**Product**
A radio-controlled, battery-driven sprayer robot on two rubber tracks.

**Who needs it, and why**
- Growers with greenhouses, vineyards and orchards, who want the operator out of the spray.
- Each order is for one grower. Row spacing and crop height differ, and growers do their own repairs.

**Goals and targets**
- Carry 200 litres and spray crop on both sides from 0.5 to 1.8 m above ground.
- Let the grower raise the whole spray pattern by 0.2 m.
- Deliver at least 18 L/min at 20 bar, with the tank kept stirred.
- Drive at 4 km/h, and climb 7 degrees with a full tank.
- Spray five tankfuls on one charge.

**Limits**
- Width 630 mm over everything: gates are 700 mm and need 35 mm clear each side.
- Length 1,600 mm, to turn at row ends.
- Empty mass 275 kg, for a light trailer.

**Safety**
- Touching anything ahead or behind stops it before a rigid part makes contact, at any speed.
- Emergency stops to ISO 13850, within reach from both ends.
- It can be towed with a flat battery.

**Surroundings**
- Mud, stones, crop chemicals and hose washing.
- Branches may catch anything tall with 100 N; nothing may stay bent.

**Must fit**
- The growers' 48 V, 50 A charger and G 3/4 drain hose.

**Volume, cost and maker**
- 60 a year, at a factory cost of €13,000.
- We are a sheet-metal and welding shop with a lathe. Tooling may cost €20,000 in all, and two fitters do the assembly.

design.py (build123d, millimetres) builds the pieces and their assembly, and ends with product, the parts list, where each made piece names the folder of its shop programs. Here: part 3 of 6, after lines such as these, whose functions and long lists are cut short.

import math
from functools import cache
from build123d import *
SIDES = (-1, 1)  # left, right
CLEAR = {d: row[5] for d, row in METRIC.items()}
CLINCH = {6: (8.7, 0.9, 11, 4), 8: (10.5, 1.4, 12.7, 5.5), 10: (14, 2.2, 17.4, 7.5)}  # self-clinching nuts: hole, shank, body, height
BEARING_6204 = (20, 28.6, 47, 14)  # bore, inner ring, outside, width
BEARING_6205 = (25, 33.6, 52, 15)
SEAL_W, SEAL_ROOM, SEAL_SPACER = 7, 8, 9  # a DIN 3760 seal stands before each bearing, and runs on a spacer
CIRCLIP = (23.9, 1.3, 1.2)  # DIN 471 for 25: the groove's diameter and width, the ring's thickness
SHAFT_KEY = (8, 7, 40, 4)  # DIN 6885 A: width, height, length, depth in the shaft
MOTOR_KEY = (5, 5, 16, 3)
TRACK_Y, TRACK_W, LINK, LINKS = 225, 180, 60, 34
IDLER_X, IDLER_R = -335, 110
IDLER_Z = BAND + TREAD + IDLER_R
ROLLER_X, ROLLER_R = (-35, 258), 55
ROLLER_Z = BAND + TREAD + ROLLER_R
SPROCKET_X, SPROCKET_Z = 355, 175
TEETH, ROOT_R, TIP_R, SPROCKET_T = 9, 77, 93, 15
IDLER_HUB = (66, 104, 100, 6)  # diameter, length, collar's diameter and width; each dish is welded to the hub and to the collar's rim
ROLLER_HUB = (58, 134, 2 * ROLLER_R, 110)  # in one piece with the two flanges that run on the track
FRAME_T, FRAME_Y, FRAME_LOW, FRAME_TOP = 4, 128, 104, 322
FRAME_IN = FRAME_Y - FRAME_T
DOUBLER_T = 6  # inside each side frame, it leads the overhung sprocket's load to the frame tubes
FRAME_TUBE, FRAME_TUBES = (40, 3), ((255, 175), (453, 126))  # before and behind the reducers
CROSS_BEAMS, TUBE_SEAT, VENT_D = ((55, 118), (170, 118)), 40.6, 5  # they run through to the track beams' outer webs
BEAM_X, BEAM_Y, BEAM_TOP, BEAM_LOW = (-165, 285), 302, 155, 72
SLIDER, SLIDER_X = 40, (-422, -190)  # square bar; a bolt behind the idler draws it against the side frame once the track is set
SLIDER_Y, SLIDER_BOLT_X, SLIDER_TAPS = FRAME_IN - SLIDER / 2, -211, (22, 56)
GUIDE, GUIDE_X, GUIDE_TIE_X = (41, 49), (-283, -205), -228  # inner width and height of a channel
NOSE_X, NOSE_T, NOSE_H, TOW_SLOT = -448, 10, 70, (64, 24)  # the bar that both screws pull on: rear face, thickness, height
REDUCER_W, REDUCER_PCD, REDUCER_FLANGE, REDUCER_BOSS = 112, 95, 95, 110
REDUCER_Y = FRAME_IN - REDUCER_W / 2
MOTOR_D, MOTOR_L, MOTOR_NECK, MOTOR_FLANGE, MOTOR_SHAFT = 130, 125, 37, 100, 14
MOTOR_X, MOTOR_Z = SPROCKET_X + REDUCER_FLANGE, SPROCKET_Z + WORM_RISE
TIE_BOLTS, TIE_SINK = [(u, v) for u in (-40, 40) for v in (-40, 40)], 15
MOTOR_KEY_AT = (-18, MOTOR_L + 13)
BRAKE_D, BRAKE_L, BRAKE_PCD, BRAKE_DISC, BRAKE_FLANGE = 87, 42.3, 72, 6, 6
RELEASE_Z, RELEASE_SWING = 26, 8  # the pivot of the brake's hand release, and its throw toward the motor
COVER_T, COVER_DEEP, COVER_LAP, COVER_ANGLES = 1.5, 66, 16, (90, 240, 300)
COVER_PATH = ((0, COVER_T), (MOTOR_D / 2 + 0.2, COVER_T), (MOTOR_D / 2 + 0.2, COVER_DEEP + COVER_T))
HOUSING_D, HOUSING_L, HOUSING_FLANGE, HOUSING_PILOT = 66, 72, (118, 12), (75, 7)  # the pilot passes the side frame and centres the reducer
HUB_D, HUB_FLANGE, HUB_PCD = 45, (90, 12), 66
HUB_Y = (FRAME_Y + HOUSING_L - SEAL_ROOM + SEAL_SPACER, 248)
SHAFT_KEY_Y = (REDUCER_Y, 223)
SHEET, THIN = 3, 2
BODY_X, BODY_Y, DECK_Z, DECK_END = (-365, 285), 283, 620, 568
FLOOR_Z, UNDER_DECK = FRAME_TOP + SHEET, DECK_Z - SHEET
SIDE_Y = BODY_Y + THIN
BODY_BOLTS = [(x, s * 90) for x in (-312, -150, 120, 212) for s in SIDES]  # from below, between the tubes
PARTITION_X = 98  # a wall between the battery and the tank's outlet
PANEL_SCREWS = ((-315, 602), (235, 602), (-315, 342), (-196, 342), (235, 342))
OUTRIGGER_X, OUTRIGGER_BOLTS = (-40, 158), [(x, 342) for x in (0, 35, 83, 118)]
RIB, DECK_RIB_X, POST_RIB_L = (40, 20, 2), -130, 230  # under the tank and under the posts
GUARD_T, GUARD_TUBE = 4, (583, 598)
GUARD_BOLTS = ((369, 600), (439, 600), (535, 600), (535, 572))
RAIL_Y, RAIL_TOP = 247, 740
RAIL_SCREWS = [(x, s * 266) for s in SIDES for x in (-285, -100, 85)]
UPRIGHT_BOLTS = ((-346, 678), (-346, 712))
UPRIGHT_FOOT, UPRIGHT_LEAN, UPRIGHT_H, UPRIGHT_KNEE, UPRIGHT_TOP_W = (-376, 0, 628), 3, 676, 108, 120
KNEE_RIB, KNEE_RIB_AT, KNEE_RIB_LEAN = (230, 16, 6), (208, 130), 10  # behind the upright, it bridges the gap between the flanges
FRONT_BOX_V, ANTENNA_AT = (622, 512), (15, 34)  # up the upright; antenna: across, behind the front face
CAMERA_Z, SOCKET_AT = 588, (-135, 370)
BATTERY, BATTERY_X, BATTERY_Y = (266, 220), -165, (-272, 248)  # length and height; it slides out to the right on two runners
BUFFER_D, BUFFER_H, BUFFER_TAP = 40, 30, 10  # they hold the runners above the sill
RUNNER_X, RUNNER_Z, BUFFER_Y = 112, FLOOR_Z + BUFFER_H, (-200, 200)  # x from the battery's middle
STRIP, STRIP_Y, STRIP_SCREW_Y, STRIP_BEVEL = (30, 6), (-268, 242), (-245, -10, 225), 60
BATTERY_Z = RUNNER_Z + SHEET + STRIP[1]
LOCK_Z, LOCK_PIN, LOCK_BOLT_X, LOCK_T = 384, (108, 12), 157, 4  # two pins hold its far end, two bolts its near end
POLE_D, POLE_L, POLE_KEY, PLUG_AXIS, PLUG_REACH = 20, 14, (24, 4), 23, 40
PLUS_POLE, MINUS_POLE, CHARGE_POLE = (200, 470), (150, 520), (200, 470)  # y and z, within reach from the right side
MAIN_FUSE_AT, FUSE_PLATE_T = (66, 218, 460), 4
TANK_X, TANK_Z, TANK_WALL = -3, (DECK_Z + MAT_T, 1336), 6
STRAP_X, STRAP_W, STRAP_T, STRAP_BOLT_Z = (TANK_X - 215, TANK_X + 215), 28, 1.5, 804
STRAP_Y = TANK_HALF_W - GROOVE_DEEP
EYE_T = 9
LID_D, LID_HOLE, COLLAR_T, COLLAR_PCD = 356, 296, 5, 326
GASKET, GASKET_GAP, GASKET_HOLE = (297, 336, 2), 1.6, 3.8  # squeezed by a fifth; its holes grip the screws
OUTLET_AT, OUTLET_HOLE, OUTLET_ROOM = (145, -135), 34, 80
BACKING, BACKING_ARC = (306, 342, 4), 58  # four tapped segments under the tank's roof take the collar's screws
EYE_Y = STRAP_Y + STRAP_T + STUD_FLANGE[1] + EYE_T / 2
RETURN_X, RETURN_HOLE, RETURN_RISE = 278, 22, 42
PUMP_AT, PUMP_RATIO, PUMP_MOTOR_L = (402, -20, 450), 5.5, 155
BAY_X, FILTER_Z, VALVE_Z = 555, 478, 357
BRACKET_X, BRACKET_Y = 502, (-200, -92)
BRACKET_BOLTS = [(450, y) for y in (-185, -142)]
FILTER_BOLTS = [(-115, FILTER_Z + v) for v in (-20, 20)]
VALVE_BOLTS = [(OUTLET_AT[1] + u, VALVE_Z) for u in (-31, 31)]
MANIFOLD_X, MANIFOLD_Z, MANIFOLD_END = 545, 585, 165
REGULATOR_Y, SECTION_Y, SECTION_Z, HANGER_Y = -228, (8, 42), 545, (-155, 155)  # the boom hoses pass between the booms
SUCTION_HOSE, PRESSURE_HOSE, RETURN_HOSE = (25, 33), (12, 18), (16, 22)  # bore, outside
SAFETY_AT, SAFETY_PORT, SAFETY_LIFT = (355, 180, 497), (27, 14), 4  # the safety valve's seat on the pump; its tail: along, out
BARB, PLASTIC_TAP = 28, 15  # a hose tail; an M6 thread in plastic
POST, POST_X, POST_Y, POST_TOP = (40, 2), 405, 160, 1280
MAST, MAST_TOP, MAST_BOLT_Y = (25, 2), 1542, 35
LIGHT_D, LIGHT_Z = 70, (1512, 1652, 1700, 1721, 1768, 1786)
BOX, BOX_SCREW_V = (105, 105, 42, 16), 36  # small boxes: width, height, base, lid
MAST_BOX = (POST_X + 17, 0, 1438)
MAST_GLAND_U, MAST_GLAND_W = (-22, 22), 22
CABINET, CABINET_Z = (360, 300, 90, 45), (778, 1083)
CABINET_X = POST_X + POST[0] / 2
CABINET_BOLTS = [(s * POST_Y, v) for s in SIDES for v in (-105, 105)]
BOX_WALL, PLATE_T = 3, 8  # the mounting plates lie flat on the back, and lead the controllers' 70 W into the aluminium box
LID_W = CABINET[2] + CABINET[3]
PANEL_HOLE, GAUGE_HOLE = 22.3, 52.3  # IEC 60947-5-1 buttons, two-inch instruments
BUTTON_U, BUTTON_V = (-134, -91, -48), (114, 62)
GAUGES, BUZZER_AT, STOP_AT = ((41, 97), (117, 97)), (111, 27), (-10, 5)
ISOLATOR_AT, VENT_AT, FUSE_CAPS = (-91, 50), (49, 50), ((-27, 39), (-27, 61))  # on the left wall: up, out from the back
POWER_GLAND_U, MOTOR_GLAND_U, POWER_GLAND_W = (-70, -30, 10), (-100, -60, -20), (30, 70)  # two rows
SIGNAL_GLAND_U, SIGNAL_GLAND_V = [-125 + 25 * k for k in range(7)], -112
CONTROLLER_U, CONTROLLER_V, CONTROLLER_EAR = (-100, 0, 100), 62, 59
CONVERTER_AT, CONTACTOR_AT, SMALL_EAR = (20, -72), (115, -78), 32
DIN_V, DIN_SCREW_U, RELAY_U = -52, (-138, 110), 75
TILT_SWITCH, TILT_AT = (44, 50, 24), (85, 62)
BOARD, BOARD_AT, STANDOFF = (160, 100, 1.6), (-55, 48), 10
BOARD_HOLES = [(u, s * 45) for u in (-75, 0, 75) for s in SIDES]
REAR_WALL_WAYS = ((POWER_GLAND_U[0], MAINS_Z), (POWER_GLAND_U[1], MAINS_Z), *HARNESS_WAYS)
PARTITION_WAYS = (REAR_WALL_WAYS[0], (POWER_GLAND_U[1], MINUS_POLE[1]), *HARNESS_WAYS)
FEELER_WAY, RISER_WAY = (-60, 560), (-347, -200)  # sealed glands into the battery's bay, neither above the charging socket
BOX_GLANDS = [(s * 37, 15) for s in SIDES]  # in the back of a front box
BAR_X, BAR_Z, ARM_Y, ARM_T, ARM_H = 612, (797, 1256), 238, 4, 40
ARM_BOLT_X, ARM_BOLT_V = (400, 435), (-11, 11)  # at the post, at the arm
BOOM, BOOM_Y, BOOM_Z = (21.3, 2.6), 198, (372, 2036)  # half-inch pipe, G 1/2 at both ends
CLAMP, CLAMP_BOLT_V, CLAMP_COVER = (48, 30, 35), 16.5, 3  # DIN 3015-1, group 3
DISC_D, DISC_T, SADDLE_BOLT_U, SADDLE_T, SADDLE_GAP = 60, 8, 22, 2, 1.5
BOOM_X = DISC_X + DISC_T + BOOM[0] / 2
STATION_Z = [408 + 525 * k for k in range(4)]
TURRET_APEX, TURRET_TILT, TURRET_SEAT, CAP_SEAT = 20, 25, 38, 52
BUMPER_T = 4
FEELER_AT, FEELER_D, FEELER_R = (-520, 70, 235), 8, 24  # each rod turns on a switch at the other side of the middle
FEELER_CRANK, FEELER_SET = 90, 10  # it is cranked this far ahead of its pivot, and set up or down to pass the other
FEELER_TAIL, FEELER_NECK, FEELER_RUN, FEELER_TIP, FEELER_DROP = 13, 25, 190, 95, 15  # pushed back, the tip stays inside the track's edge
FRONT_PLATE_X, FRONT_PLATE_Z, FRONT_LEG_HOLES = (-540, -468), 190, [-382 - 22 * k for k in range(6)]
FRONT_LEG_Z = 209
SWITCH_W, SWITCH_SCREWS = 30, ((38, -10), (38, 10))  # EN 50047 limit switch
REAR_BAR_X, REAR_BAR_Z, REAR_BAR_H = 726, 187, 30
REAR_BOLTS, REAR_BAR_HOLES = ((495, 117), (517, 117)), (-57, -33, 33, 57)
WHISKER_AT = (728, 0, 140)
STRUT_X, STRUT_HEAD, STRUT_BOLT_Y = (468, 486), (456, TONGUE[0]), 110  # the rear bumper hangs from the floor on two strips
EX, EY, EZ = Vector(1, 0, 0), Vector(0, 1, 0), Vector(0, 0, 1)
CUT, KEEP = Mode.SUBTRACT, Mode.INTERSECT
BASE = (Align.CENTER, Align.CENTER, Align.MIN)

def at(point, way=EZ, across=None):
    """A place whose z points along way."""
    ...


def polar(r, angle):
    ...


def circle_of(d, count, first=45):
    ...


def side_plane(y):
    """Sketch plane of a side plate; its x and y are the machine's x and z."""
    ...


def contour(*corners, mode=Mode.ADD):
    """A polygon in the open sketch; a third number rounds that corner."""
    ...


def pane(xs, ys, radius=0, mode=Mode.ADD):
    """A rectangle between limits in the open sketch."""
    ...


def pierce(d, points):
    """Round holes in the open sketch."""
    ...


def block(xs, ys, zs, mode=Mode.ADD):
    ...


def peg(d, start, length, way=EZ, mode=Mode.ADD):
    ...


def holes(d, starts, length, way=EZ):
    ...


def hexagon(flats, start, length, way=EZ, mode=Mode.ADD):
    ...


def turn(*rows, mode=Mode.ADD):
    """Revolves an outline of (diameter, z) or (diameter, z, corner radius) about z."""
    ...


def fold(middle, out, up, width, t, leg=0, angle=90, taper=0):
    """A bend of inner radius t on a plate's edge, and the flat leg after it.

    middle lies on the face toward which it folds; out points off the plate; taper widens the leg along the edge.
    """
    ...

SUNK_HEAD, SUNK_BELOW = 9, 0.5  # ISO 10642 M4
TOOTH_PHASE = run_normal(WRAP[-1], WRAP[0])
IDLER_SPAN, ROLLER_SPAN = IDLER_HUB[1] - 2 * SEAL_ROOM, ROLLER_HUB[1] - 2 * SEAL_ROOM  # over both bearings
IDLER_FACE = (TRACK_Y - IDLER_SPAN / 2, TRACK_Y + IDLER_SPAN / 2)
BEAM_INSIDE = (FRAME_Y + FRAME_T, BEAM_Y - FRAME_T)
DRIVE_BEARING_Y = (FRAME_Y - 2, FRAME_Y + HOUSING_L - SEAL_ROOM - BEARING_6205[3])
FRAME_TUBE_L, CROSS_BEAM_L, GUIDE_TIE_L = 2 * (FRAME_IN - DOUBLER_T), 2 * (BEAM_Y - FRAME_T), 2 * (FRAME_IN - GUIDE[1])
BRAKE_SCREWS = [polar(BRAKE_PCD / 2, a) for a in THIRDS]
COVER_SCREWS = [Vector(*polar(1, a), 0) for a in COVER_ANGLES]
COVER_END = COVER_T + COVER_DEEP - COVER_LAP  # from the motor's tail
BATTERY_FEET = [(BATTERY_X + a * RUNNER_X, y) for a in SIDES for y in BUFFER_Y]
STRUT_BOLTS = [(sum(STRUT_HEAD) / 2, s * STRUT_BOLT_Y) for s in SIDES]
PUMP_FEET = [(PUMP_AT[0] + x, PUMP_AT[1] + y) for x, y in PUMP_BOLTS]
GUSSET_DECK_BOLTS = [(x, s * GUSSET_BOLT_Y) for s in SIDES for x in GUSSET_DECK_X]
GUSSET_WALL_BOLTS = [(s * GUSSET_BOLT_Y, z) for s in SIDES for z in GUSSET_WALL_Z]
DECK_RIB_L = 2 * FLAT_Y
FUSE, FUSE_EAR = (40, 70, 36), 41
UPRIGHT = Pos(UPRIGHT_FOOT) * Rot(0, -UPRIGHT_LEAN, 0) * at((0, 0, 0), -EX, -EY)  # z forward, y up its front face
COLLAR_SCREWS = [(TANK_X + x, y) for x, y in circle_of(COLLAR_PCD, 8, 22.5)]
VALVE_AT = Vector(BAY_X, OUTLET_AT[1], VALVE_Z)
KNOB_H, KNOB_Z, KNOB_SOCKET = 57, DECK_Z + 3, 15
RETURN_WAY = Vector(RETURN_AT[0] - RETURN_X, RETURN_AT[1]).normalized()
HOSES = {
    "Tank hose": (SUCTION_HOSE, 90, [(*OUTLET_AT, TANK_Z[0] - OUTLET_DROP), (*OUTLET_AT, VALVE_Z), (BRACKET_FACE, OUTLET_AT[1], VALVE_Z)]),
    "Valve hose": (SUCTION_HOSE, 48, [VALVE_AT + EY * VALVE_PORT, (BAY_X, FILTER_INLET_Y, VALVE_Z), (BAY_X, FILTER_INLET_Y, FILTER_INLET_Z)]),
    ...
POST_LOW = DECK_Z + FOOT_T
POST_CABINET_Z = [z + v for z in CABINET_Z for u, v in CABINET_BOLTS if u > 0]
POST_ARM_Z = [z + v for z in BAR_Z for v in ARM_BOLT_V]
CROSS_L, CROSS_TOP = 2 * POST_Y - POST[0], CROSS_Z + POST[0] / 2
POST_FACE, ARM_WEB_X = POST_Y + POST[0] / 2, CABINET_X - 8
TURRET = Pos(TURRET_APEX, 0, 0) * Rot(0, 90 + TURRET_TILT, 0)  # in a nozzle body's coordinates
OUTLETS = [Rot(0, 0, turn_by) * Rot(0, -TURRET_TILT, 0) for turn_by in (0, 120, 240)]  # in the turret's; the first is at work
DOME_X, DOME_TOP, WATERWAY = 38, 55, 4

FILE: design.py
@cache
def make_nozzle_cap():
    """Winged screw cap with its ceramic tip."""
    with BuildPart() as cap:
        turn((15, 0), (24, 0), (24, 15), (19, 20), (10, 20), (8, 25), (1.5, 25), (WATERWAY, 10), (15, 10))
        for s in SIDES:
            block((-1.5, 1.5), (s * 10, s * 16), (3, 17))
        with Locations((0, 0, 8)), PolarLocations(12, 6):  # grip ribs
            Box(2.4, 2, 12)
    return cap.part


# ---------------------------------------------------------------- boxes and what is in them (bought, holes cut)


def lid_screws(size):
    return [(a * (size[0] / 2 - 9), b * (size[1] / 2 - 9)) for a in SIDES for b in SIDES]


def box_shell(size, deep):
    """An open box with a column in each corner; its back lies on z = 0."""
    with BuildSketch() as outside:
        RectangleRounded(size[0], size[1], 7)
    extrude(outside.sketch, amount=deep)
    with BuildSketch(Plane.XY.offset(BOX_WALL)) as inside:
        RectangleRounded(size[0] - 2 * BOX_WALL, size[1] - 2 * BOX_WALL, 4)
        with Locations(*lid_screws(size)):
            RectangleRounded(18, 18, 5, mode=CUT)
    extrude(inside.sketch, amount=deep, mode=CUT)


def box_base(size):
    box_shell(size, size[2])
    holes(4, [(*p, size[2]) for p in lid_screws(size)], 14, -EZ)


LID_SINK = {BOX: 4, CABINET: 15}


def box_lid(size):
    """z = 0 is the lid's front, +z points into the box: its y is the box's -y."""
    box_shell(size, size[3])
    fillet(faces().sort_by(Axis.Z)[0].edges(), 2)
    holes(CLEAR[4], lid_screws(size), size[3])
    if size == CABINET:  # its screws lie in open corners
        with Locations(*[(1.01 * u, 1.012 * v) for u, v in lid_screws(size)]):
            Box(19, 19, LID_SINK[size], align=BASE, mode=CUT)
    else:
        holes(8.6, lid_screws(size), LID_SINK[size])


def cabinet_base():
    box_base(CABINET)
    holes(CLEAR[6], CABINET_BOLTS, BOX_WALL)


def make_power_cabinet():
    left = -CABINET[0] / 2
    with BuildPart() as cabinet:
        cabinet_base()
        for d, us, w in zip((20.2, 25.2), (POWER_GLAND_U, MOTOR_GLAND_U), POWER_GLAND_W):
            holes(d, [(u, -CABINET[1] / 2, w) for u in us], BOX_WALL, EY)
        holes(PANEL_HOLE, [(left, *ISOLATOR_AT)], BOX_WALL, EX)
        holes(20.2, [(left, *VENT_AT)], BOX_WALL, EX)
        holes(12.3, [(left, *p) for p in FUSE_CAPS], BOX_WALL, EX)
    return cabinet.part


def make_control_cabinet():
    with BuildPart() as cabinet:
        cabinet_base()
        holes(16.2, [(u, SIGNAL_GLAND_V) for u in SIGNAL_GLAND_U], BOX_WALL)
    return cabinet.part


BUTTONS = [(u, v) for v in BUTTON_V for u in BUTTON_U]


def make_power_lid():
    with BuildPart() as lid:
        box_lid(CABINET)
    return lid.part


def make_control_lid():
    with BuildPart() as lid:
        box_lid(CABINET)
        holes(PANEL_HOLE, [(u, -v) for u, v in (*BUTTONS, STOP_AT, BUZZER_AT)], BOX_WALL)
        holes(GAUGE_HOLE, [(u, -v) for u, v in GAUGES], BOX_WALL)
    return lid.part


BOX_SCREWS = [(0, s * BOX_SCREW_V) for s in SIDES]


@cache
def make_front_box():
    with BuildPart() as box:
        box_base(BOX)
        holes(CLEAR[4], BOX_SCREWS, BOX_WALL)
        holes(12.2, BOX_GLANDS, BOX_WALL)
    return box.part


def make_mast_box():
    with BuildPart() as box:
        box_base(BOX)
        holes(CLEAR[4], BOX_SCREWS, BOX_WALL)
        holes(16.2, [(u, -BOX[1] / 2, MAST_GLAND_W) for u in MAST_GLAND_U], BOX_WALL, EY)
    return box.part


@cache
def make_box_lid(hole=0):
    with BuildPart() as lid:
        box_lid(BOX)
        if hole:
            peg(hole, (0, 0, 0), BOX_WALL, mode=CUT)
    return lid.part


@cache
def make_mast_clip():
    """Snaps on the mast, which runs along y; the box is screwed to its foot on z = 0."""
    middle = POST_X - MAST_BOX[0]
    with BuildPart() as clip:
        peg(MAST[0] + 9, (0, -12, middle), 24, EY)
        block((-11, 11), (-12, 12), (middle, 0))
        peg(MAST[0], (0, -12, middle), 24, EY, CUT)
        block((-11.5, 11.5), (-12, 12), (middle - 20, middle), CUT)
        peg(4, (0, 0, 0), 5, -EZ, CUT)
    return clip.part


EAR_T = 3


def module(size, ears):
    """A cased unit on a foot plate, held by two screws, each ears from its middle along y."""
    block((-size[0] / 2, size[0] / 2), (-size[1] / 2, size[1] / 2), (0, size[2]))
    fillet(edges().filter_by(Axis.Z), 3)
    block((-7, 7), (-ears - 6, ears + 6), (0, EAR_T))
    holes(CLEAR[4], [(0, s * ears) for s in SIDES], EAR_T)


RADIO = (50, 56, 28)


@cache
def make_radio_module():
    with BuildPart() as radio:
        module(RADIO, BOX_SCREW_V)
    return radio.part


CONTROLLER, STUD_H, STUD_V, PLUG_V = (96, 104, 46), 14, (28, 0), -40


@cache
def make_controller():
    with BuildPart() as controller:
        module(CONTROLLER, CONTROLLER_EAR)
        for v in STUD_V:  # battery plus and minus
            peg(14, (0, v, CONTROLLER[2]), STUD_H)
        block((-16, 16), (-CONTROLLER[1] / 2, PLUG_V + 10), (CONTROLLER[2], CONTROLLER[2] + 22))  # motor socket
        block((24, 42), (PLUG_V - 6, PLUG_V + 6), (CONTROLLER[2], CONTROLLER[2] + 12))  # command socket
    return controller.part


CONVERTER, CONTACTOR, CONTACTOR_STUD = (62, 50, 32), (58, 50, 58), 14


def make_main_fuse():
    with BuildPart() as fuse:
        module(FUSE, FUSE_EAR)
    return fuse.part


def make_converter():
    with BuildPart() as converter:
        module(CONVERTER, SMALL_EAR)
        with Locations((0, 0, CONVERTER[2])), GridLocations(7, 0, 7, 1):
            Box(3.5, CONVERTER[1], 10, mode=CUT)  # cooling ribs
    return converter.part


def make_contactor():
    with BuildPart() as contactor:
        module(CONTACTOR, SMALL_EAR)
        for s in SIDES:
            peg(14, (s * CONTACTOR_STUD, 0, CONTACTOR[2]), 10)
    return contactor.part


def make_tilt_switch():
    with BuildPart() as switch:
        module(TILT_SWITCH, SMALL_EAR)
    return switch.part


POWER_SCREWS = [(u, CONTROLLER_V + s * CONTROLLER_EAR) for u in CONTROLLER_U for s in SIDES]
POWER_SCREWS += [(u, v + s * SMALL_EAR) for u, v in (CONVERTER_AT, CONTACTOR_AT) for s in SIDES]
DIN_SCREWS = [(u, DIN_V) for u in DIN_SCREW_U]
TILT_SCREWS = [(TILT_AT[0], TILT_AT[1] + s * SMALL_EAR) for s in SIDES]
BOARD_PLUGS = {"supply": (-58, -42), "link": (-22, -42), "radio": (18, -42), "outputs": (52, -42), "lid": (-36, 42)}  # middles of its sockets
BOARD_SCREWS = [(BOARD_AT[0] + u, BOARD_AT[1] + v) for u, v in BOARD_HOLES]


def mounting_plate():
    pane((-172, 172), (-130, 130), 5)
    pierce(CLEAR[6], CABINET_BOLTS)

def make_power_plate():
    with BuildPart() as plate:
        with BuildSketch():
            mounting_plate()
        extrude(amount=PLATE_T)
        holes(4, POWER_SCREWS, PLATE_T)
    return plate.part


def make_control_plate():
    with BuildPart() as plate:
        with BuildSketch():
            mounting_plate()
            pane((SIGNAL_GLAND_U[0] - 17, SIGNAL_GLAND_U[-1] + 17), (-150, SIGNAL_GLAND_V + 18), 5, CUT)
        extrude(amount=PLATE_T)
        holes(4, DIN_SCREWS + TILT_SCREWS, PLATE_T)
        holes(3, BOARD_SCREWS, PLATE_T)
    return plate.part


DIN_H = 7.5


def make_din_rail():
    """EN 60715 TH 35 x 7.5"""
    with BuildPart() as rail:
        with BuildSketch(Plane.YZ.offset(DIN_SCREW_U[0] - 8)):
            pane((-13.5, 13.5), (0, DIN_H))
            pane((-17.5, 17.5), (DIN_H - 1, DIN_H))
            pane((-12.5, 12.5), (1, DIN_H), mode=CUT)
        extrude(amount=DIN_SCREW_U[1] - DIN_SCREW_U[0] + 16)
        holes(CLEAR[4], [(u, 0) for u in DIN_SCREW_U], 1)
    return rail.part


def rail_foot(us):
    """The foot that snaps behind the rail's flanges."""
    block(us, (-20, 20), (DIN_H - 2.5, DIN_H))
    block(us, (-17.5, 17.5), (DIN_H - 1, DIN_H), CUT)
    block(us, (-16.9, 16.9), (0, DIN_H), CUT)


TERMINAL_U, TERMINAL_HALF, TERMINAL_H = (-130, 36), 22, 44


def make_terminals():
    with BuildPart() as row:
        block(TERMINAL_U, (-TERMINAL_HALF, TERMINAL_HALF), (DIN_H, TERMINAL_H))
        rail_foot(TERMINAL_U)
        with Locations((sum(TERMINAL_U) / 2, 0, TERMINAL_H)), GridLocations(8, 26, 20, 2):
            Cylinder(2, 10, mode=CUT)
    return row.part


RELAY = (45, 90, 72)


def make_safety_relay():
    us = (-RELAY[0] / 2, RELAY[0] / 2)
    with BuildPart() as relay:
        block(us, (-RELAY[1] / 2, RELAY[1] / 2), (DIN_H, RELAY[2] - 18))
        block(us, (-25, 25), (DIN_H, RELAY[2]))
        rail_foot(us)
    return relay.part


def make_control_board():
    with BuildPart() as board:
        with BuildSketch():
            RectangleRounded(BOARD[0], BOARD[1], 2)
            pierce(3.2, BOARD_HOLES)
        extrude(amount=BOARD[2])
    return board.part


@cache
def make_standoff():
    with BuildPart() as standoff:
        hexagon(5.5, (0, 0, 0), STANDOFF)
        peg(3, (0, 0, 0), 6, -EZ)
        peg(3, (0, 0, STANDOFF), 6, -EZ, CUT)
    return standoff.part


# Panel parts: z = 0 is the face that seats on the panel
BARREL, BARREL_L, LEGEND_T, CONTACT_L = 22, 14, 1, 44


@cache
def make_bezel():
    with BuildPart() as bezel:
        turn((0, -BARREL_L), (BARREL, -BARREL_L), (BARREL, 0), (29.5, 0), (29.5, 7), (26, 9), (0, 9))
    return bezel.part


@cache
def make_button_cap():
    with BuildPart() as cap:
        turn((0, 9), (26, 9), (26, 14, 3), (0, 14))
    return cap.part


@cache
def make_contact_block():
    """Screws on the barrel from behind; z = 0 is the panel's back, +z points into the box."""
    with BuildPart() as contacts:
        peg(29, (0, 0, 0), 14)
        block((-15, 15), (-15, 15), (14, 20))
        block((-10, 10), (-19, 19), (20, CONTACT_L))
        peg(BARREL, (0, 0, 0), 12, mode=CUT)
    return contacts.part


@cache
def make_legend_plate():
    with BuildPart() as plate:
        with BuildSketch():
            pane((-15, 15), (-15, 33), 2)
            pierce(PANEL_HOLE, [(0, 0)])
        extrude(amount=LEGEND_T)
        block((-12.5, 12.5), (17, 30.5), (LEGEND_T / 2, LEGEND_T), CUT)  # the label's window
    return plate.part


@cache
def make_mushroom():
    with BuildPart() as head:
        turn((0, 9), (22, 9), (22, 20), (40, 20, 1.5), (38, 42, 6), (0, 42))
    return head.part


@cache
def make_gauge():
    with BuildPart() as gauge:
        turn((0, -45), (52, -45), (52, 0), (59, 0), (59, 6, 3), (48, 6), (48, 4), (0, 4))
        block((-13, 13), (2, 14), (3, 6), CUT)  # display window
        peg(10, (0, -11, 3), 3, mode=CUT)  # key
    return gauge.part


def make_buzzer():
    with BuildPart() as buzzer:
        turn((0, -28), (BARREL, -28), (BARREL, 0), (38, 0), (38, 6, 3), (6, 6), (6, 3), (0, 3))
    return buzzer.part


ISOLATOR_SPINDLE = ((0, 14), (8, 14), (8, 8), (12, 8), (12, 4), (0, 4))  # its collar keeps the knob in the plate


def make_isolator_plate():
    with BuildPart() as plate:
        with BuildSketch():
            RectangleRounded(70, 76, 5)
        extrude(amount=14)
        peg(BARREL, (0, 0, 0), BARREL_L, -EZ)
        turn(*ISOLATOR_SPINDLE, mode=CUT)
    return plate.part


def make_isolator_knob():
    with BuildPart() as knob:
        turn((0, 14), (60, 14), (58, 28, 2), (50, 28), (50, 20), (0, 20))
        turn(*ISOLATOR_SPINDLE)
        with BuildSketch(Plane.XY.offset(20)):
            SlotOverall(56, 13, rotation=90)
        extrude(amount=24)
    return knob.part


ISOLATOR = (56, 62)


def make_isolator_body():
    half = ISOLATOR[0] / 2
    with BuildPart() as body:
        block((-half, half), (-half, half), (0, ISOLATOR[1]))
        fillet(edges().filter_by(Axis.Z), 5)
        peg(BARREL, (0, 0, 0), 12, mode=CUT)
    return body.part


def make_vent():
    """Its membrane lets the cabinet breathe and keeps hose water out."""
    with BuildPart() as vent:
        turn((0, -10), (20, -10), (20, 0), (28, 0), (28, 3), (22, 3), (22, 5), (28, 5), (28, 9, 2), (0, 9))
        peg(12, (0, 0, -10), 12, mode=CUT)  # up to the membrane
    return vent.part


@cache
def make_fuse_holder():
    with BuildPart() as holder:
        turn((0, -30), (12, -30), (12, 0), (18, 0), (18, 4), (14, 4), (14, 13, 2), (0, 13))
    return holder.part


LIGHT_SOCKET, LIGHT_SCREW_Z = MAST_TOP - LIGHT_Z[0], 14


def seam(d, z):
    """A fine groove round a part that stands along z."""
    turn((d - 1.2, z - 0.4), (d + 2, z - 0.4), (d + 2, z + 0.4), (d - 1.2, z + 0.4), mode=CUT)


def make_light_base():
    """Terminal base and sounder, with a socket for the mast."""
    high, d = LIGHT_Z[1] - LIGHT_Z[0], LIGHT_D
    with BuildPart() as base:
        turn((0, 0), (d - 4, 0, 4), (d - 4, 50), (d, 50), (d, 70), (d - 4, 70), (d - 4, 118), (d, 118), (d, high), (0, high))
        peg(MAST[0] + 0.2, (0, 0, 0), LIGHT_SOCKET, mode=CUT)
        peg(6, (0, 0, LIGHT_SCREW_Z), d, EX, CUT)
        for z in (60, (118 + high) / 2):
            seam(d, z)
    return base.part


@cache
def make_lamp(high):
    with BuildPart() as lamp:
        peg(LIGHT_D - 4, (0, 0, 0), high)
        for k in range(-2, 3):  # the lens's rings
            seam(LIGHT_D - 4, high / 2 + 5 * k)
    return lamp.part


@cache
def make_light_ring(high):
    with BuildPart() as ring:
        turn((0, 0), (LIGHT_D, 0, 1), (LIGHT_D, high, 2), (0, high))
        seam(LIGHT_D, high / 2)
    return ring.part


def make_antenna():
    with BuildPart() as antenna:
        turn((0, -12), (12, -12), (12, 0), (17, 0), (17, 14), (10, 18), (10, 34), (12, 36), (6, 140, 2), (0, 140))
    return antenna.part


def make_camera():
    with BuildPart() as camera:
        turn((0, -12), (16, -12), (16, 0), (26, 0), (26, 18), (0, 18))
        block((-22, 22), (-22, 22), (18, 58))
        fillet(edges().filter_by(Axis.Z).filter_by(lambda edge: edge.length > 30), 6)
        peg(26, (0, 0, 58), 5)
        peg(18, (0, 0, 61), 2, mode=CUT)
    return camera.part


def make_charge_socket():
    """Capped, with the cap's latch standing up."""
    with BuildPart() as socket:
        turn((0, -22), (30, -22), (30, 0), (50, 0), (50, 6), (42, 8), (42, 52, 5), (16, 54), (14, 84), (0, 84))
        block((-5, 5), (0, 50), (42, 50))
    return socket.part


POLES = [at((BATTERY[0] / 2, *PLUS_POLE), EX, -EZ), at((BATTERY[0] / 2, *MINUS_POLE), EX, -EY), at((-BATTERY[0] / 2, *CHARGE_POLE), -EX, -EY)]
LOCK_BOLTS = [(a * LOCK_BOLT_X, BATTERY_Y[1], LOCK_Z) for a in SIDES]


def make_battery():
    """x is 0 at its middle, as for the runners; y and z are the machine's."""
    (length, high), (far, near), (pin_x, pin_d) = BATTERY, BATTERY_Y, LOCK_PIN
    grip = BATTERY_Z + high / 2
    with BuildPart() as battery:
        with BuildSketch(Plane.XY.offset(BATTERY_Z)):
            pane((-length / 2, length / 2), BATTERY_Y, 10)
        extrude(amount=high)
        fillet(faces().filter_by(Plane.XY).edges(), 8)
        block((-LOCK_BOLT_X - 13, LOCK_BOLT_X + 13), (near, near + LOCK_T), (LOCK_Z - 12, LOCK_Z + 17))
        holes(CLEAR[8], LOCK_BOLTS, LOCK_T, EY)
        block((-55, 55), (near - 22, near), (grip - 35, grip + 35), CUT)  # a hand's room behind the handle
        peg(18, (-72, near + 21, grip), 144, EX)
        for a in SIDES:
            peg(14, (a * 64, near, grip), 21, EY)
            peg(pin_d, (a * pin_x, far, LOCK_Z), 6, -EY)
            with Locations(at((a * pin_x, far - 6, LOCK_Z), -EY)):
                Cone(pin_d / 2, pin_d / 4, 3, align=BASE)
        with Locations(*POLES):
            Cylinder(POLE_D / 2, POLE_L, align=BASE)
            Box(*POLE_KEY, POLE_L, align=BASE)
    return battery.part


@cache
def make_battery_plug():
    """Latching, keyed and touch-proof; its cable leaves along x."""
    with BuildPart() as plug:
        turn((POLE_D, 0), (28, 0), (28, PLUG_AXIS + 13, 4), (0, PLUG_AXIS + 13), (0, POLE_L), (POLE_D, POLE_L))
        peg(17, (0, 0, PLUG_AXIS), PLUG_REACH, EX)
        Box(*POLE_KEY, POLE_L, align=BASE, mode=CUT)
    return plug.part


@cache
def make_buffer():
    with BuildPart() as buffer:
        peg(BUFFER_D, (0, 0, 0), BUFFER_H)
        peg(8, (0, 0, 0), BUFFER_TAP, mode=CUT)
        peg(8, (0, 0, BUFFER_H), BUFFER_TAP, -EZ, CUT)
    return buffer.part


def runner_taps(a):
    return [(a * RUNNER_X, y, RUNNER_Z + SHEET) for y in STRIP_SCREW_Y]


def make_rear_runner():
    """An angle that guides the battery, with a stop at its far end and a lug for the bolt at its near end."""
    t, side, top = SHEET, BATTERY[0] / 2 + 2, LOCK_Z + 17
    inner, far, near = RUNNER_X - BUFFER_D / 2, BATTERY_Y[0] - 2 + t, BATTERY_Y[1] - 2 * t
    guide = (far + 12, near)
    with BuildPart() as runner:
        with BuildSketch(Plane.XY.offset(RUNNER_Z)):
            contour((inner, far), (side - t, far, 3), (side - t, near), (inner, near, 3))
            pierce(CLEAR[8], [(RUNNER_X, y) for y in BUFFER_Y])
        extrude(amount=t)
        fold((side - t, sum(guide) / 2, RUNNER_Z + t), EX, EZ, guide[1] - guide[0], t)
        block((side, side + t), guide, (RUNNER_Z + 2 * t, top))
        fold((side + t, near, LOCK_Z + 2), EY, EX, 30, t, 28)
        fold((LOCK_PIN[0], far, RUNNER_Z + t), -EY, EZ, 2 * (LOCK_PIN[0] - inner), t, 38)
        peg(CLINCH[8][0], LOCK_BOLTS[1], t, -EY, CUT)
        peg(LOCK_PIN[1] + 0.6, (LOCK_PIN[0], far - t, LOCK_Z), t, -EY, CUT)
        holes(4, runner_taps(1), t, -EZ)
    return runner.part


def make_front_runner():
    return mirror(make_rear_runner(), Plane.YZ)


STRIP_L = STRIP_Y[1] - STRIP_Y[0]
STRIP_SCREWS, STRIP_HOLES = ([(0, STRIP[1] / 2, y - STRIP_Y[0]) for y in ys] for ys in (STRIP_SCREW_Y, BUFFER_Y))
STRIP_SINK, STRIP_HOLE = SUNK_HEAD + 2 * SUNK_BELOW, 16


@cache
def make_slide_strip():
    """It lies along z with +y up; its bevelled end leads the battery on."""
    wide, t = STRIP
    with BuildPart() as strip:
        with BuildSketch(Plane.YZ):
            contour((-t / 2, 0), (t / 2, 0), (t / 2, STRIP_L - t * math.tan(math.radians(STRIP_BEVEL))), (-t / 2, STRIP_L))
        extrude(amount=wide / 2, both=True)
        holes(STRIP_HOLE, STRIP_HOLES, t, -EY)  # room for the buffers' screws
        holes(CLEAR[4], STRIP_SCREWS, t, -EY)
        with Locations(*[at(start, -EY) for start in STRIP_SCREWS]):
            Cone(STRIP_SINK / 2, 0, STRIP_SINK / 2, align=BASE, mode=CUT)
    return strip.part


# ---------------------------------------------------------------- bumpers

FRONT_SWITCH_Z = FRONT_PLATE_Z + BUMPER_T
FRONT_SWITCH_SCREWS = [(FEELER_AT[0] + u, s * FEELER_AT[1] + v) for s in SIDES for u, v in SWITCH_SCREWS]
REAR_SWITCH_SCREWS = [(WHISKER_AT[0] - u, v) for u, v in SWITCH_SCREWS]
LEG_Y = FRAME_IN - BUMPER_T  # inner face of the bumpers' legs
STAY_AT = (FRONT_PLATE_X[0] + 12, 103)


def make_front_bracket():
    flat, low = LEG_Y - BUMPER_T, FRONT_PLATE_Z + 2 * BUMPER_T
    front, end = FRONT_PLATE_X[0], FRONT_LEG_HOLES[0] + 12
    top = 2 * FRONT_LEG_Z - low
    with BuildPart() as bracket:
        with BuildSketch(Plane.XY.offset(FRONT_PLATE_Z)):
            pane(FRONT_PLATE_X, (-flat, flat))
            pierce(CLEAR[4], [*FRONT_SWITCH_SCREWS, STAY_AT])
        extrude(amount=BUMPER_T)
        for s in SIDES:
            fold((sum(FRONT_PLATE_X) / 2, s * flat, FRONT_SWITCH_Z), s * EY, EZ, FRONT_PLATE_X[1] - front, BUMPER_T)
            with BuildSketch(side_plane(s * LEG_Y)):
                contour((front, low), (end, low, 4), (end, top, 4), (front, top, 4))
                pierce(CLEAR[6], [(x, FRONT_LEG_Z) for x in FRONT_LEG_HOLES])
            extrude(amount=BUMPER_T, dir=s * EY)
    return bracket.part


SWITCH_END = 104


def limit_switch():
    """Body along x with the head at the origin and the gland at its end; it is mounted on z = 0."""
    half = SWITCH_W / 2
    block((-half, 84), (-half, half), (0, SWITCH_W))
    fillet(edges().filter_by(Axis.X), 2)
    peg(20, (84, 0, half), SWITCH_END - 84, EX)
    holes(CLEAR[4], SWITCH_SCREWS, SWITCH_W)


@cache
def make_feeler_switch():
    with BuildPart() as switch:
        limit_switch()
        peg(8.1, (0, 0, 10), SWITCH_W, mode=CUT)
    return switch.part


FEELER_RISE = FEELER_AT[2] - FRONT_SWITCH_Z


@cache
def make_feeler_hub():
    with BuildPart() as hub:
        peg(8, (0, 0, 10), SWITCH_W - 9)
        peg(20, (0, 0, SWITCH_W + 0.5), FEELER_RISE + 10 - SWITCH_W)
        peg(FEELER_D + 0.1, (0, -10, FEELER_RISE), 20, EY, CUT)
        peg(6, (0, 0, FEELER_RISE), 11, mode=CUT)
    return hub.part


FEELER_WAYS = [Vector(-1, s, 0).normalized() for s in SIDES]  # how each rod leaves its hub


def feeler_path(k):
    """Corners of a rod, from its pivot: through the hub, along the crank, out past the track, and down."""
    s, way, (u, v) = SIDES[k], FEELER_WAYS[k], polar(FEELER_TIP, -FEELER_DROP)
    knee = Vector(-FEELER_CRANK, s * FEELER_CRANK, s * FEELER_SET)
    end = knee + EY * s * FEELER_RUN
    return [-way * FEELER_TAIL, way * FEELER_NECK, knee, end, end + (0, s * u, v)]


def make_feeler(k):
    corners = feeler_path(k)
    with BuildPart() as feeler:
        with BuildLine():
            FilletPolyline(*corners, radius=FEELER_R)
        with BuildSketch(Plane(corners[0], z_dir=FEELER_WAYS[k])):
            Circle(FEELER_D / 2)
        sweep()
        chamfer(faces().filter_by(GeomType.PLANE).edges(), 0.5)
    return feeler.part


def make_rear_bumper():
    flat, bend = LEG_Y - BUMPER_T, REAR_BAR_X - 2 * BUMPER_T
    low, top = REAR_BAR_Z - REAR_BAR_H / 2, REAR_BAR_Z + REAR_BAR_H / 2
    start, z = REAR_BOLTS[0][0] - 12, REAR_BOLTS[0][1]
    with BuildPart() as bumper:
        with BuildSketch(Plane.YZ.offset(REAR_BAR_X)):
            pane((-flat, flat), (low, top))
            pierce(CLEAR[6], [(y, REAR_BAR_Z) for y in REAR_BAR_HOLES])
        extrude(amount=-BUMPER_T)
        for s in SIDES:
            fold((REAR_BAR_X - BUMPER_T, s * flat, REAR_BAR_Z), s * EY, -EX, REAR_BAR_H, BUMPER_T)
            with BuildSketch(side_plane(s * LEG_Y)):
                contour((start, z - 14, 4), (614, z - 14, 6), (bend - 12, low, 6), (bend, low), (bend, top), (bend - 14, top, 6), (604, z + 12, 6), (start, z + 12, 4))
                pierce(CLEAR[6], [*REAR_BOLTS, (560, z), (bend - 15, REAR_BAR_Z + 2)])
            extrude(amount=BUMPER_T, dir=s * EY)
    return bumper.part


def make_right_strut():
    """It stands between the track and the motor, and its head is cranked forward under the floor."""
    (front, back), (start, end), (last, z) = STRUT_X, STRUT_HEAD, REAR_BOLTS[-1]
    top = FRAME_TOP - 2 * SHEET
    with BuildPart() as strut:
        with BuildSketch(side_plane(FRAME_Y)):
            contour((start, top), (start, top - 20, 10), (front, top - 50, 10), (front, z - 12, 4), (last + 12, z - 12, 4), (last + 12, z + 12, 4),
                    (back, z + 12, 6), (back, top - 40, 10), (end, top - 20, 10), (end, top))
            pierce(CLEAR[6], REAR_BOLTS)
        extrude(amount=SHEET, dir=EY)
        fold(((start + end) / 2, FRAME_Y, top), EZ, -EY, end - start, SHEET, 25)
        peg(CLEAR[6], (*STRUT_BOLTS[1], FRAME_TOP), SHEET, -EZ, CUT)
    return strut.part


def make_left_strut():
    return mirror(make_right_strut(), Plane.XZ)


WHISKER_SEAT = WHISKER_AT[2] + SWITCH_W / 2


def make_switch_bracket():
    edge = REAR_BAR_X - 3 * BUMPER_T
    with BuildPart() as bracket:
        with BuildSketch(Plane.XY.offset(WHISKER_SEAT)):
            contour((edge, -45), (edge, 45), (672, 20, 6), (672, -20, 6))
            pierce(CLEAR[4], REAR_SWITCH_SCREWS)
        extrude(amount=BUMPER_T)
        fold((edge, 0, WHISKER_SEAT + BUMPER_T), EX, EZ, 90, BUMPER_T, 36)
        holes(CLEAR[6], [(edge + BUMPER_T, y, REAR_BAR_Z) for y in REAR_BAR_HOLES[1:3]], BUMPER_T, EX)
    return bracket.part


def make_whisker_switch():
    with BuildPart() as switch:
        limit_switch()
        with Locations((-9, 0, SWITCH_W / 2)):
            Sphere(5.05, mode=CUT)
        with Locations(at((-9, 0, SWITCH_W / 2), -EX)):
            Cone(3.1, 4.8, 6, align=BASE, mode=CUT)
        for u, v in circle_of(28, 4):  # the screws of its head
            peg(5.5, (-SWITCH_W / 2, u, SWITCH_W / 2 + v), 1.5, -EX)
    return switch.part


def make_whisker():
    """Spring rod along z, from the ball on which it rocks."""
    with BuildPart() as whisker:
        Sphere(5)
        turn((0, 0), (6, 0), (6, 38), (3, 42), (3, 84), (0, 84))
    return whisker.part


# ---------------------------------------------------------------- where each copy stands


def outward(x, y, z, way=1, across=None):
    """One place on each side, y from the middle; z points outward, or inward with way = -1."""
    return [at((x, s * y, z), s * way * EY, across) for s in SIDES]


def each_side(points, y, way=1):
    """The same for several (x, z): first all on the left, then all on the right."""
    return [at((x, s * y, z), s * way * EY) for s in SIDES for x, z in points]


def upon(frames, points, z=0, way=EZ):
    """Places at points in the plane z of each frame."""
    return [frame * at((*p[:2], z), way) for frame in frames for p in points]


def across_wheel(centres, y):
    """Both faces of each wheel, y from the track's middle, z pointing off the wheel."""
    return [at((x, s * TRACK_Y + face * y, z), face * EY) for s in SIDES for x, z in centres for face in (-s, s)]


def cabinet_point(k, u, v, w):
    return Vector(CABINET_X + w, u, CABINET_Z[k] + v)


def hose_clips(size):
    ends = [(Vector(a), Vector(b)) for hose, _, points in HOSES.values() if hose == size for a, b in (points[:2], points[:-3:-1])]
    return [Plane(a + (b - a).normalized() * BARB / 2, z_dir=b - a, x_dir=-EX if abs(a.X - b.X) < 1 else -EZ if abs(a.Y - b.Y) < 1 else EZ).location for a, b in ends]


HERE = [Location()]
IDLERS, ROLLERS = [(IDLER_X, IDLER_Z)], [(x, ROLLER_Z) for x in ROLLER_X]
PHASE = Vector(polar(1, TOOTH_PHASE)[0], 0, polar(1, TOOTH_PHASE)[1])  # a tooth stands in the track's first window
SHAFTS = outward(SPROCKET_X, 0, SPROCKET_Z, across=PHASE)
HOUSINGS = outward(SPROCKET_X, FRAME_Y, SPROCKET_Z)
MOTORS = [at((MOTOR_X, s * REDUCER_Y, MOTOR_Z), EX) for s in SIDES]
PUMP_MOTOR = at(PUMP_AT, -EY)
MOTOR_TAILS = [motor * Pos(0, 0, MOTOR_L) for motor in MOTORS]
MOTOR_KEY_X = MOTOR_SHAFT / 2 - MOTOR_KEY[3]
TENSIONERS = [at((0, s * SLIDER_Y, IDLER_Z), EX, s * EY) for s in SIDES]  # z is the machine's x
COLLAR_SEAT = Pos(TANK_X, 0, TANK_Z[1] + GASKET_GAP)
RETURN_PLACE = at((RETURN_X, 0, TANK_Z[1]), EZ, RETURN_WAY)
POWER, CONTROL = (at((CABINET_X, 0, z), EX) for z in CABINET_Z)
LEFT_WALL = [at(cabinet_point(0, -CABINET[0] / 2, v, w), -EY) for v, w in (ISOLATOR_AT, VENT_AT, *FUSE_CAPS)]
FRONT_BOXES = [UPRIGHT * Pos(0, v, 0) for v in FRONT_BOX_V]
SMALL_BOXES = [*FRONT_BOXES, at(MAST_BOX, EX)]
SMALL_LID = BOX[2] + BOX[3]
STOPS = [CONTROL * Pos(*STOP_AT, LID_W), FRONT_BOXES[0] * Pos(0, 0, SMALL_LID)]
BUTTON_PLACES = upon([CONTROL], BUTTONS, LID_W)
ON_LEGEND = [place * Pos(0, 0, LEGEND_T) for place in (*BUTTON_PLACES, *STOPS)]
POWER_GLANDS, MOTOR_GLANDS = ([at(cabinet_point(0, u, -CABINET[1] / 2, w), -EZ, EY) for u in us] for us, w in zip((POWER_GLAND_U, MOTOR_GLAND_U), POWER_GLAND_W))
BATTERY_BAY = [Pos(BATTERY_X, 0, 0)]
BAY_GLANDS = [at((*RISER_WAY, DECK_Z), EZ, EY), at((BODY_X[0], *FEELER_WAY), -EX)]
STRIPS = [at((BATTERY_X + a * RUNNER_X, STRIP_Y[0], RUNNER_Z + SHEET + STRIP[1] / 2), EY, -EX) for a in SIDES]
MAIN_FUSE = at(MAIN_FUSE_AT, EY)
STRAP_ENDS = [(x, STRAP_BOLT_Z) for x in STRAP_X]
SIGNAL_GLANDS = [at(cabinet_point(1, u, SIGNAL_GLAND_V, 0), -EX, EZ) for u in SIGNAL_GLAND_U]
SIGNAL_GLANDS += [SMALL_BOXES[2] * at((u, -BOX[1] / 2, MAST_GLAND_W), -EY) for u in MAST_GLAND_U]
CARRIERS = [at((BAR_X, s * BOOM_Y, z), EX) for s in SIDES for z in BAR_Z]
DISC_FACE = CLAMP[2] / 2 + DISC_T
NOZZLES = [at((BOOM_X, s * BOOM_Y, z), EZ, s * EY) for s in SIDES for z in STATION_Z]
CAPS = [[nozzle * TURRET * OUTLETS[-k if n < len(STATION_Z) else k] * Pos(0, 0, CAP_SEAT) for n, nozzle in enumerate(NOZZLES)] for k in range(3)]
FEELER_SWITCHES = [Pos(FEELER_AT[0], -s * FEELER_AT[1], FRONT_SWITCH_Z) for s in SIDES]
WHISKER_SWITCH = Pos(WHISKER_AT[0], 0, WHISKER_SEAT) * Rot(0, 180, 0)
WHISKER_BALL = (WHISKER_AT[0] + 9, 0, WHISKER_AT[2])
ANTENNA = UPRIGHT * at((-ANTENNA_AT[0], UPRIGHT_H, -ANTENNA_AT[1]), EY)
CAMERA = at((BODY_X[0], 0, CAMERA_Z), -EX)
SOCKET = at((BODY_X[0], *SOCKET_AT), -EX, -EY)
MAST_AXIS = Pos(POST_X, 0, 0)


def behind(places, t):
    """The other face of a wall t thick, z pointing off it."""
    return [place * Pos(0, 0, -t) * Rot(180, 0, 0) for place in places]


def raised(places, z):
    return [place * Pos(0, 0, z) for place in places]


PLACES = {
    "Left side frame": HERE,
    "Right side frame": HERE,
    "Doubler": [at((0, y, 0), -EY) for y in (DOUBLER_T - FRAME_IN, FRAME_IN)],
    "Frame tube": [at((x, -FRAME_TUBE_L / 2, z), EY) for x, z in FRAME_TUBES],
    "Cross beam": [at((x, -CROSS_BEAM_L / 2, z), EY) for x, z in CROSS_BEAMS],
    "Guide": outward(sum(GUIDE_X) / 2, FRAME_IN - GUIDE[1], IDLER_Z),
    "Guide tie": [at((GUIDE_TIE_X, -GUIDE_TIE_L / 2, IDLER_Z), EY)],
    "Nose bar": [at((NOSE_X - NOSE_T, 0, IDLER_Z), EX)],
    "Slider": raised(TENSIONERS, SLIDER_X[0]),
    "Slider washer": outward(SLIDER_BOLT_X, FRAME_Y, IDLER_Z),
    "Tension screw": behind(raised(TENSIONERS, NOSE_X), NOSE_T),
    "Thrust nut": [place * Pos(0, 0, NOSE_X + 0.1 + 8 * k) for place in TENSIONERS for k in (0, 1)],
    "Left beam": HERE,
    "Right beam": HERE,
    "Roller hub": each_side(ROLLERS, TRACK_Y),
    "Roller axle": each_side(ROLLERS, 0),
    "Roller bearing inner": across_wheel(ROLLERS, ROLLER_SPAN / 2 - BEARING_6204[3]),
    "Roller seal": across_wheel(ROLLERS, ROLLER_HUB[1] / 2 - SEAL_W),
    "Long roller spacer": each_side(ROLLERS, BEAM_INSIDE[0]),
    "Short roller spacer": each_side(ROLLERS, BEAM_INSIDE[1], -1),
    "Axle washer": [at((x, s * y, z), s * way * EY) for s in SIDES for x, z in ROLLERS for y, way in ((FRAME_Y, -1), (BEAM_Y, 1))],
    "Idler hub": each_side(IDLERS, TRACK_Y),
    "Idler dish": across_wheel(IDLERS, IDLER_HUB[3] / 2),
    "Idler axle": each_side(IDLERS, 0),
    "Idler spacer": each_side(IDLERS, IDLER_FACE[0] + BEARING_6205[3]),
    "Idler bearing inner": across_wheel(IDLERS, IDLER_SPAN / 2 - BEARING_6205[3]),
    "Idler seal": across_wheel(IDLERS, IDLER_HUB[1] / 2 - SEAL_W),
    "Seal spacer": each_side(IDLERS, IDLER_FACE[1]),
    "Idler shield": each_side(IDLERS, IDLER_FACE[1] + SEAL_SPACER),
    "Idler washer": each_side(IDLERS, SLIDER_Y - SLIDER / 2, -1),
    "Reducer case": [Pos(SPROCKET_X, s * REDUCER_Y, SPROCKET_Z) for s in SIDES],
    "Reducer wheel": raised(SHAFTS, REDUCER_Y),
    "Reducer worm": MOTORS,
    "Drive motor": MOTORS,
    "Drive rotor": MOTORS,
    "Motor key": [motor * Pos(MOTOR_KEY_X, 0, MOTOR_KEY_AT[0]) for motor in MOTORS],
    "Pump key": [PUMP_MOTOR * Pos(MOTOR_KEY_X, 0, MOTOR_KEY_AT[0])],
    "Brake key": [motor * Pos(MOTOR_KEY_X, 0, MOTOR_KEY_AT[1]) for motor in MOTORS],
    "Drive motor screw": upon(MOTORS, TIE_BOLTS, MOTOR_L - TIE_SINK),
    "Brake disc": MOTOR_TAILS,
    "Brake body": MOTOR_TAILS,
    "Brake flange": MOTOR_TAILS,
    "Brake lever": MOTOR_TAILS,
    "Brake handle": upon(MOTOR_TAILS, [(0, 0)], RELEASE_Z, EY),
    "Release switch": MOTOR_TAILS,
    "Handle wiper": MOTOR_TAILS,
    "Brake screw": upon(MOTOR_TAILS, BRAKE_SCREWS, BRAKE_L),
    "Brake cover": behind(raised(MOTOR_TAILS, COVER_END), 0),
    "Cover screw": [tail * Plane(way * (COVER_PATH[1][0] + COVER_T) - EZ * COVER_LAP / 2, z_dir=way).location for tail in MOTOR_TAILS for way in COVER_SCREWS],
    "Bearing housing": HOUSINGS,
    "Housing bolt": upon(HOUSINGS, circle_of(REDUCER_PCD, 4), HOUSING_FLANGE[1]),
    "Drive shaft": SHAFTS,
    "Drive bearing inner": [shaft * Pos(0, 0, y) for shaft in SHAFTS for y in DRIVE_BEARING_Y],
    "Shaft key": [shaft * Pos(BEARING_6205[0] / 2 - SHAFT_KEY[3], 0, y) for shaft in SHAFTS for y in SHAFT_KEY_Y],
    "Shaft circlip": raised(SHAFTS, DRIVE_BEARING_Y[0] - CIRCLIP[2]),
    "Drive seal": raised(HOUSINGS, HOUSING_L - SEAL_W),
    "Hub spacer": raised(SHAFTS, HUB_Y[0] - SEAL_SPACER),
    "Sprocket hub": SHAFTS,
    "Sprocket": raised(SHAFTS, TRACK_Y - SPROCKET_T / 2),
    "Sprocket bolt": upon(SHAFTS, circle_of(HUB_PCD, 4), TRACK_Y + SPROCKET_T / 2),
    "Hub washer": raised(SHAFTS, HUB_Y[1]),
    "Track": [Pos(0, s * TRACK_Y, 0) for s in SIDES],
    "Floor": HERE,
    "Deck": HERE,
    "Front wall": [at((BODY_X[0], 0, 0), EX)],
    "Partition": [at((PARTITION_X, 0, 0), EX)],
    "Fuse plate": raised([MAIN_FUSE], -FUSE_PLATE_T),
    "Cleat": [Pos(TANK_X, 0, DECK_Z) * Rot(0, 0, 90 - 90 * s) for s in SIDES],

    "Rear wall": [at((BODY_X[1] - THIN, 0, 0), EX)],
    "Outrigger": [Pos(sum(OUTRIGGER_X) / 2, 0, 0) * Rot(0, 0, 90 - 90 * s) for s in SIDES],
    "Outrigger nut": each_side(OUTRIGGER_BOLTS, BODY_Y - FRAME_T, -1),
    "Deck rib": [at((DECK_RIB_X, -DECK_RIB_L / 2, UNDER_DECK - RIB[1] / 2), EY)],
    "Post rib": [at((BODY_X[1], s * POST_Y, UNDER_DECK - RIB[1] / 2), EX) for s in SIDES],
    "Panel nut": each_side(PANEL_SCREWS, BODY_Y - SHEET, -1),
    "Rail nut": upon(HERE, RAIL_SCREWS, UNDER_DECK, -EZ),
    "Body bolt": upon(HERE, BODY_BOLTS, FRAME_TOP - FRAME_T, -EZ),
    "Body nut": upon(HERE, BODY_BOLTS, FLOOR_Z),
    "Side panel": [at((0, y, 0), -EY) for y in (-BODY_Y, SIDE_Y)],
    "Panel screw": each_side(PANEL_SCREWS, SIDE_Y),
    "Outrigger bolt": each_side(OUTRIGGER_BOLTS, SIDE_Y),
    "Grommet": [at((x, *p), EX) for x, ways in ((BODY_X[1], REAR_WALL_WAYS), (PARTITION_X + THIN, PARTITION_WAYS)) for p in ways],
    "Bay gland": BAY_GLANDS,
    "Bay gland nut": behind(BAY_GLANDS[:1], SHEET) + behind(BAY_GLANDS[1:], THIN),
    "Left gusset": HERE,
    "Right gusset": HERE,
    "Gusset bolt": [at((BODY_X[1] + SHEET, *p), EX) for p in GUSSET_WALL_BOLTS] + upon(HERE, GUSSET_DECK_BOLTS, DECK_Z),
    "Gusset nut": [at((BODY_X[1] - THIN, *p), -EX) for p in GUSSET_WALL_BOLTS] + upon(HERE, GUSSET_DECK_BOLTS, UNDER_DECK - SHEET, -EZ),
    "Guard strip": [at((0, y, 0), -EY) for y in (-SIDE_Y, SIDE_Y + GUARD_T)],
    "Guard tube": [at((GUARD_TUBE[0], -SIDE_Y - GUARD_T, GUARD_TUBE[1]), EY)],
    "Guard plug": each_side([GUARD_TUBE], SIDE_Y + GUARD_T),
    "Guard bolt": each_side(GUARD_BOLTS, SIDE_Y + GUARD_T),
    "Guard nut": each_side(GUARD_BOLTS, SIDE_Y - SHEET, -1),
    "Left rail": HERE,
    "Right rail": HERE,
    "Rail screw": upon(HERE, RAIL_SCREWS, DECK_Z + SHEET),
    "Upright": [UPRIGHT],
    "Knee rib": [UPRIGHT * Pos(s * KNEE_RIB_AT[0], KNEE_RIB_AT[1], -SHEET) * Rot(0, 0, s * KNEE_RIB_LEAN) * at((-KNEE_RIB[2] / 2, 0, 0), EX, -EY) for s in SIDES],
    "Upright bolt": each_side(UPRIGHT_BOLTS, RAIL_Y + SHEET),
    "Upright nut": each_side(UPRIGHT_BOLTS, RAIL_Y - SHEET, -1),
    "Battery buffer": upon(HERE, BATTERY_FEET, FLOOR_Z),
    "Front runner": BATTERY_BAY,
    "Rear runner": BATTERY_BAY,
    "Buffer screw": upon(HERE, BATTERY_FEET, RUNNER_Z + SHEET),
    "Buffer bolt": upon(HERE, BATTERY_FEET, FRAME_TOP, -EZ),
    "Slide strip": STRIPS,
    "Strip screw": [strip * at(Vector(start) - EY * SUNK_BELOW, EY) for strip in STRIPS for start in STRIP_SCREWS],
    "Battery": BATTERY_BAY,
    "Battery plug": [BATTERY_BAY[0] * pole for pole in POLES],
    "Battery bolt": [BATTERY_BAY[0] * at(Vector(start) + EY * LOCK_T, EY) for start in LOCK_BOLTS],
    "Battery nut": [BATTERY_BAY[0] * at(Vector(start) - EY * SHEET, -EY) for start in LOCK_BOLTS],
    "Pump": [Pos(PUMP_AT)],
    "Pump crank": [PUMP_MOTOR],
    "Pump pinion": [PUMP_MOTOR],
    "Pump motor": [PUMP_MOTOR],
    "Pump rotor": [PUMP_MOTOR],
    "Pump motor screw": upon([PUMP_MOTOR], TIE_BOLTS, PUMP_MOTOR_L - TIE_SINK),
    "Safety valve": [at(SAFETY_AT, EY, EZ)],
    "Pump bolt": upon(HERE, PUMP_FEET + BRACKET_BOLTS, FRAME_TOP, -EZ),
    "Bracket nut": upon(HERE, BRACKET_BOLTS, FLOOR_Z + SHEET),
    "Filter bracket": HERE,
    "Filter": [at((BAY_X, 0, FILTER_Z), EY)],
    "Selector valve": [Pos(VALVE_AT)],
    "Drain nipple": [at(VALVE_AT - EY * 60, -EY)],
    "Bracket screw": [at((BRACKET_X, *p), -EX) for p in FILTER_BOLTS + VALVE_BOLTS],
    "Control unit": [Pos(MANIFOLD_X, 0, MANIFOLD_Z)],
    "Regulator knob": [Pos(MANIFOLD_X, REGULATOR_Y, KNOB_Z)],
    "Knob cap": [Pos(MANIFOLD_X, REGULATOR_Y, KNOB_Z + KNOB_H)],
    "Hanger screw": [Pos(MANIFOLD_X, y, DECK_Z) for y in HANGER_Y],
    "Suction clip": hose_clips(SUCTION_HOSE),
    "Pressure clip": hose_clips(PRESSURE_HOSE),
    "Return clip": hose_clips(RETURN_HOSE),
    "Tank mat": [Pos(TANK_X, 0, DECK_Z)],
    "Tank": HERE,
    "Outlet": [Pos(*OUTLET_AT, TANK_Z[0])],
    "Outlet nut": [at((*OUTLET_AT, TANK_Z[0]), -EZ)],
    "Return elbow": [RETURN_PLACE],
    "Agitator": [Pos(RETURN_X, 0, TANK_Z[1] - TANK_WALL)],
    "Lid collar": [COLLAR_SEAT],
    "Lid gasket": [Pos(TANK_X, 0, TANK_Z[1])],
    "Collar screw": upon(HERE, COLLAR_SCREWS, TANK_Z[1] + GASKET_GAP + COLLAR_T),
    "Collar backing": [Pos(TANK_X, 0, TANK_Z[1] - TANK_WALL - BACKING[2]) * Rot(0, 0, angle) for angle in range(45, 360, 90)],
    "Basket": [COLLAR_SEAT],
    "Lid": [COLLAR_SEAT],
    "Strap": [Pos(x, 0, 0) for x in STRAP_X],
    "Eye bolt": [Pos(x, s * EYE_Y, STRAP_BOLT_Z) for s in SIDES for x in STRAP_X],
    "Strap stud": each_side(STRAP_ENDS, STRAP_Y + STRAP_T),
    "Strap nut": each_side(STRAP_ENDS, EYE_Y + EYE_T / 2),
    "Eye lock nut": [Pos(x, s * EYE_Y, RAIL_TOP) for s in SIDES for x in STRAP_X],
    "Eye nut": [at((x, s * EYE_Y, RAIL_TOP - SHEET), -EZ) for s in SIDES for x in STRAP_X],
    "Post": [Pos(POST_X, s * POST_Y, POST_LOW) for s in SIDES],
    "Post sleeve": [place for s in SIDES for place in (*[at((CABINET_X, s * POST_Y, z), -EX) for z in POST_CABINET_Z],
                                                       *[at((ARM_BOLT_X[0], s * POST_FACE, z), -s * EY) for z in POST_ARM_Z])],
    "Mast sleeve": [Pos(POST_X, s * MAST_BOLT_Y, CROSS_TOP - POST[0]) for s in SIDES],
    "Mast grommet": [at((POST_X, 0, CROSS_TOP - POST[0]), -EZ)],
    "Post plug": [Pos(POST_X, s * POST_Y, POST_TOP) for s in SIDES],
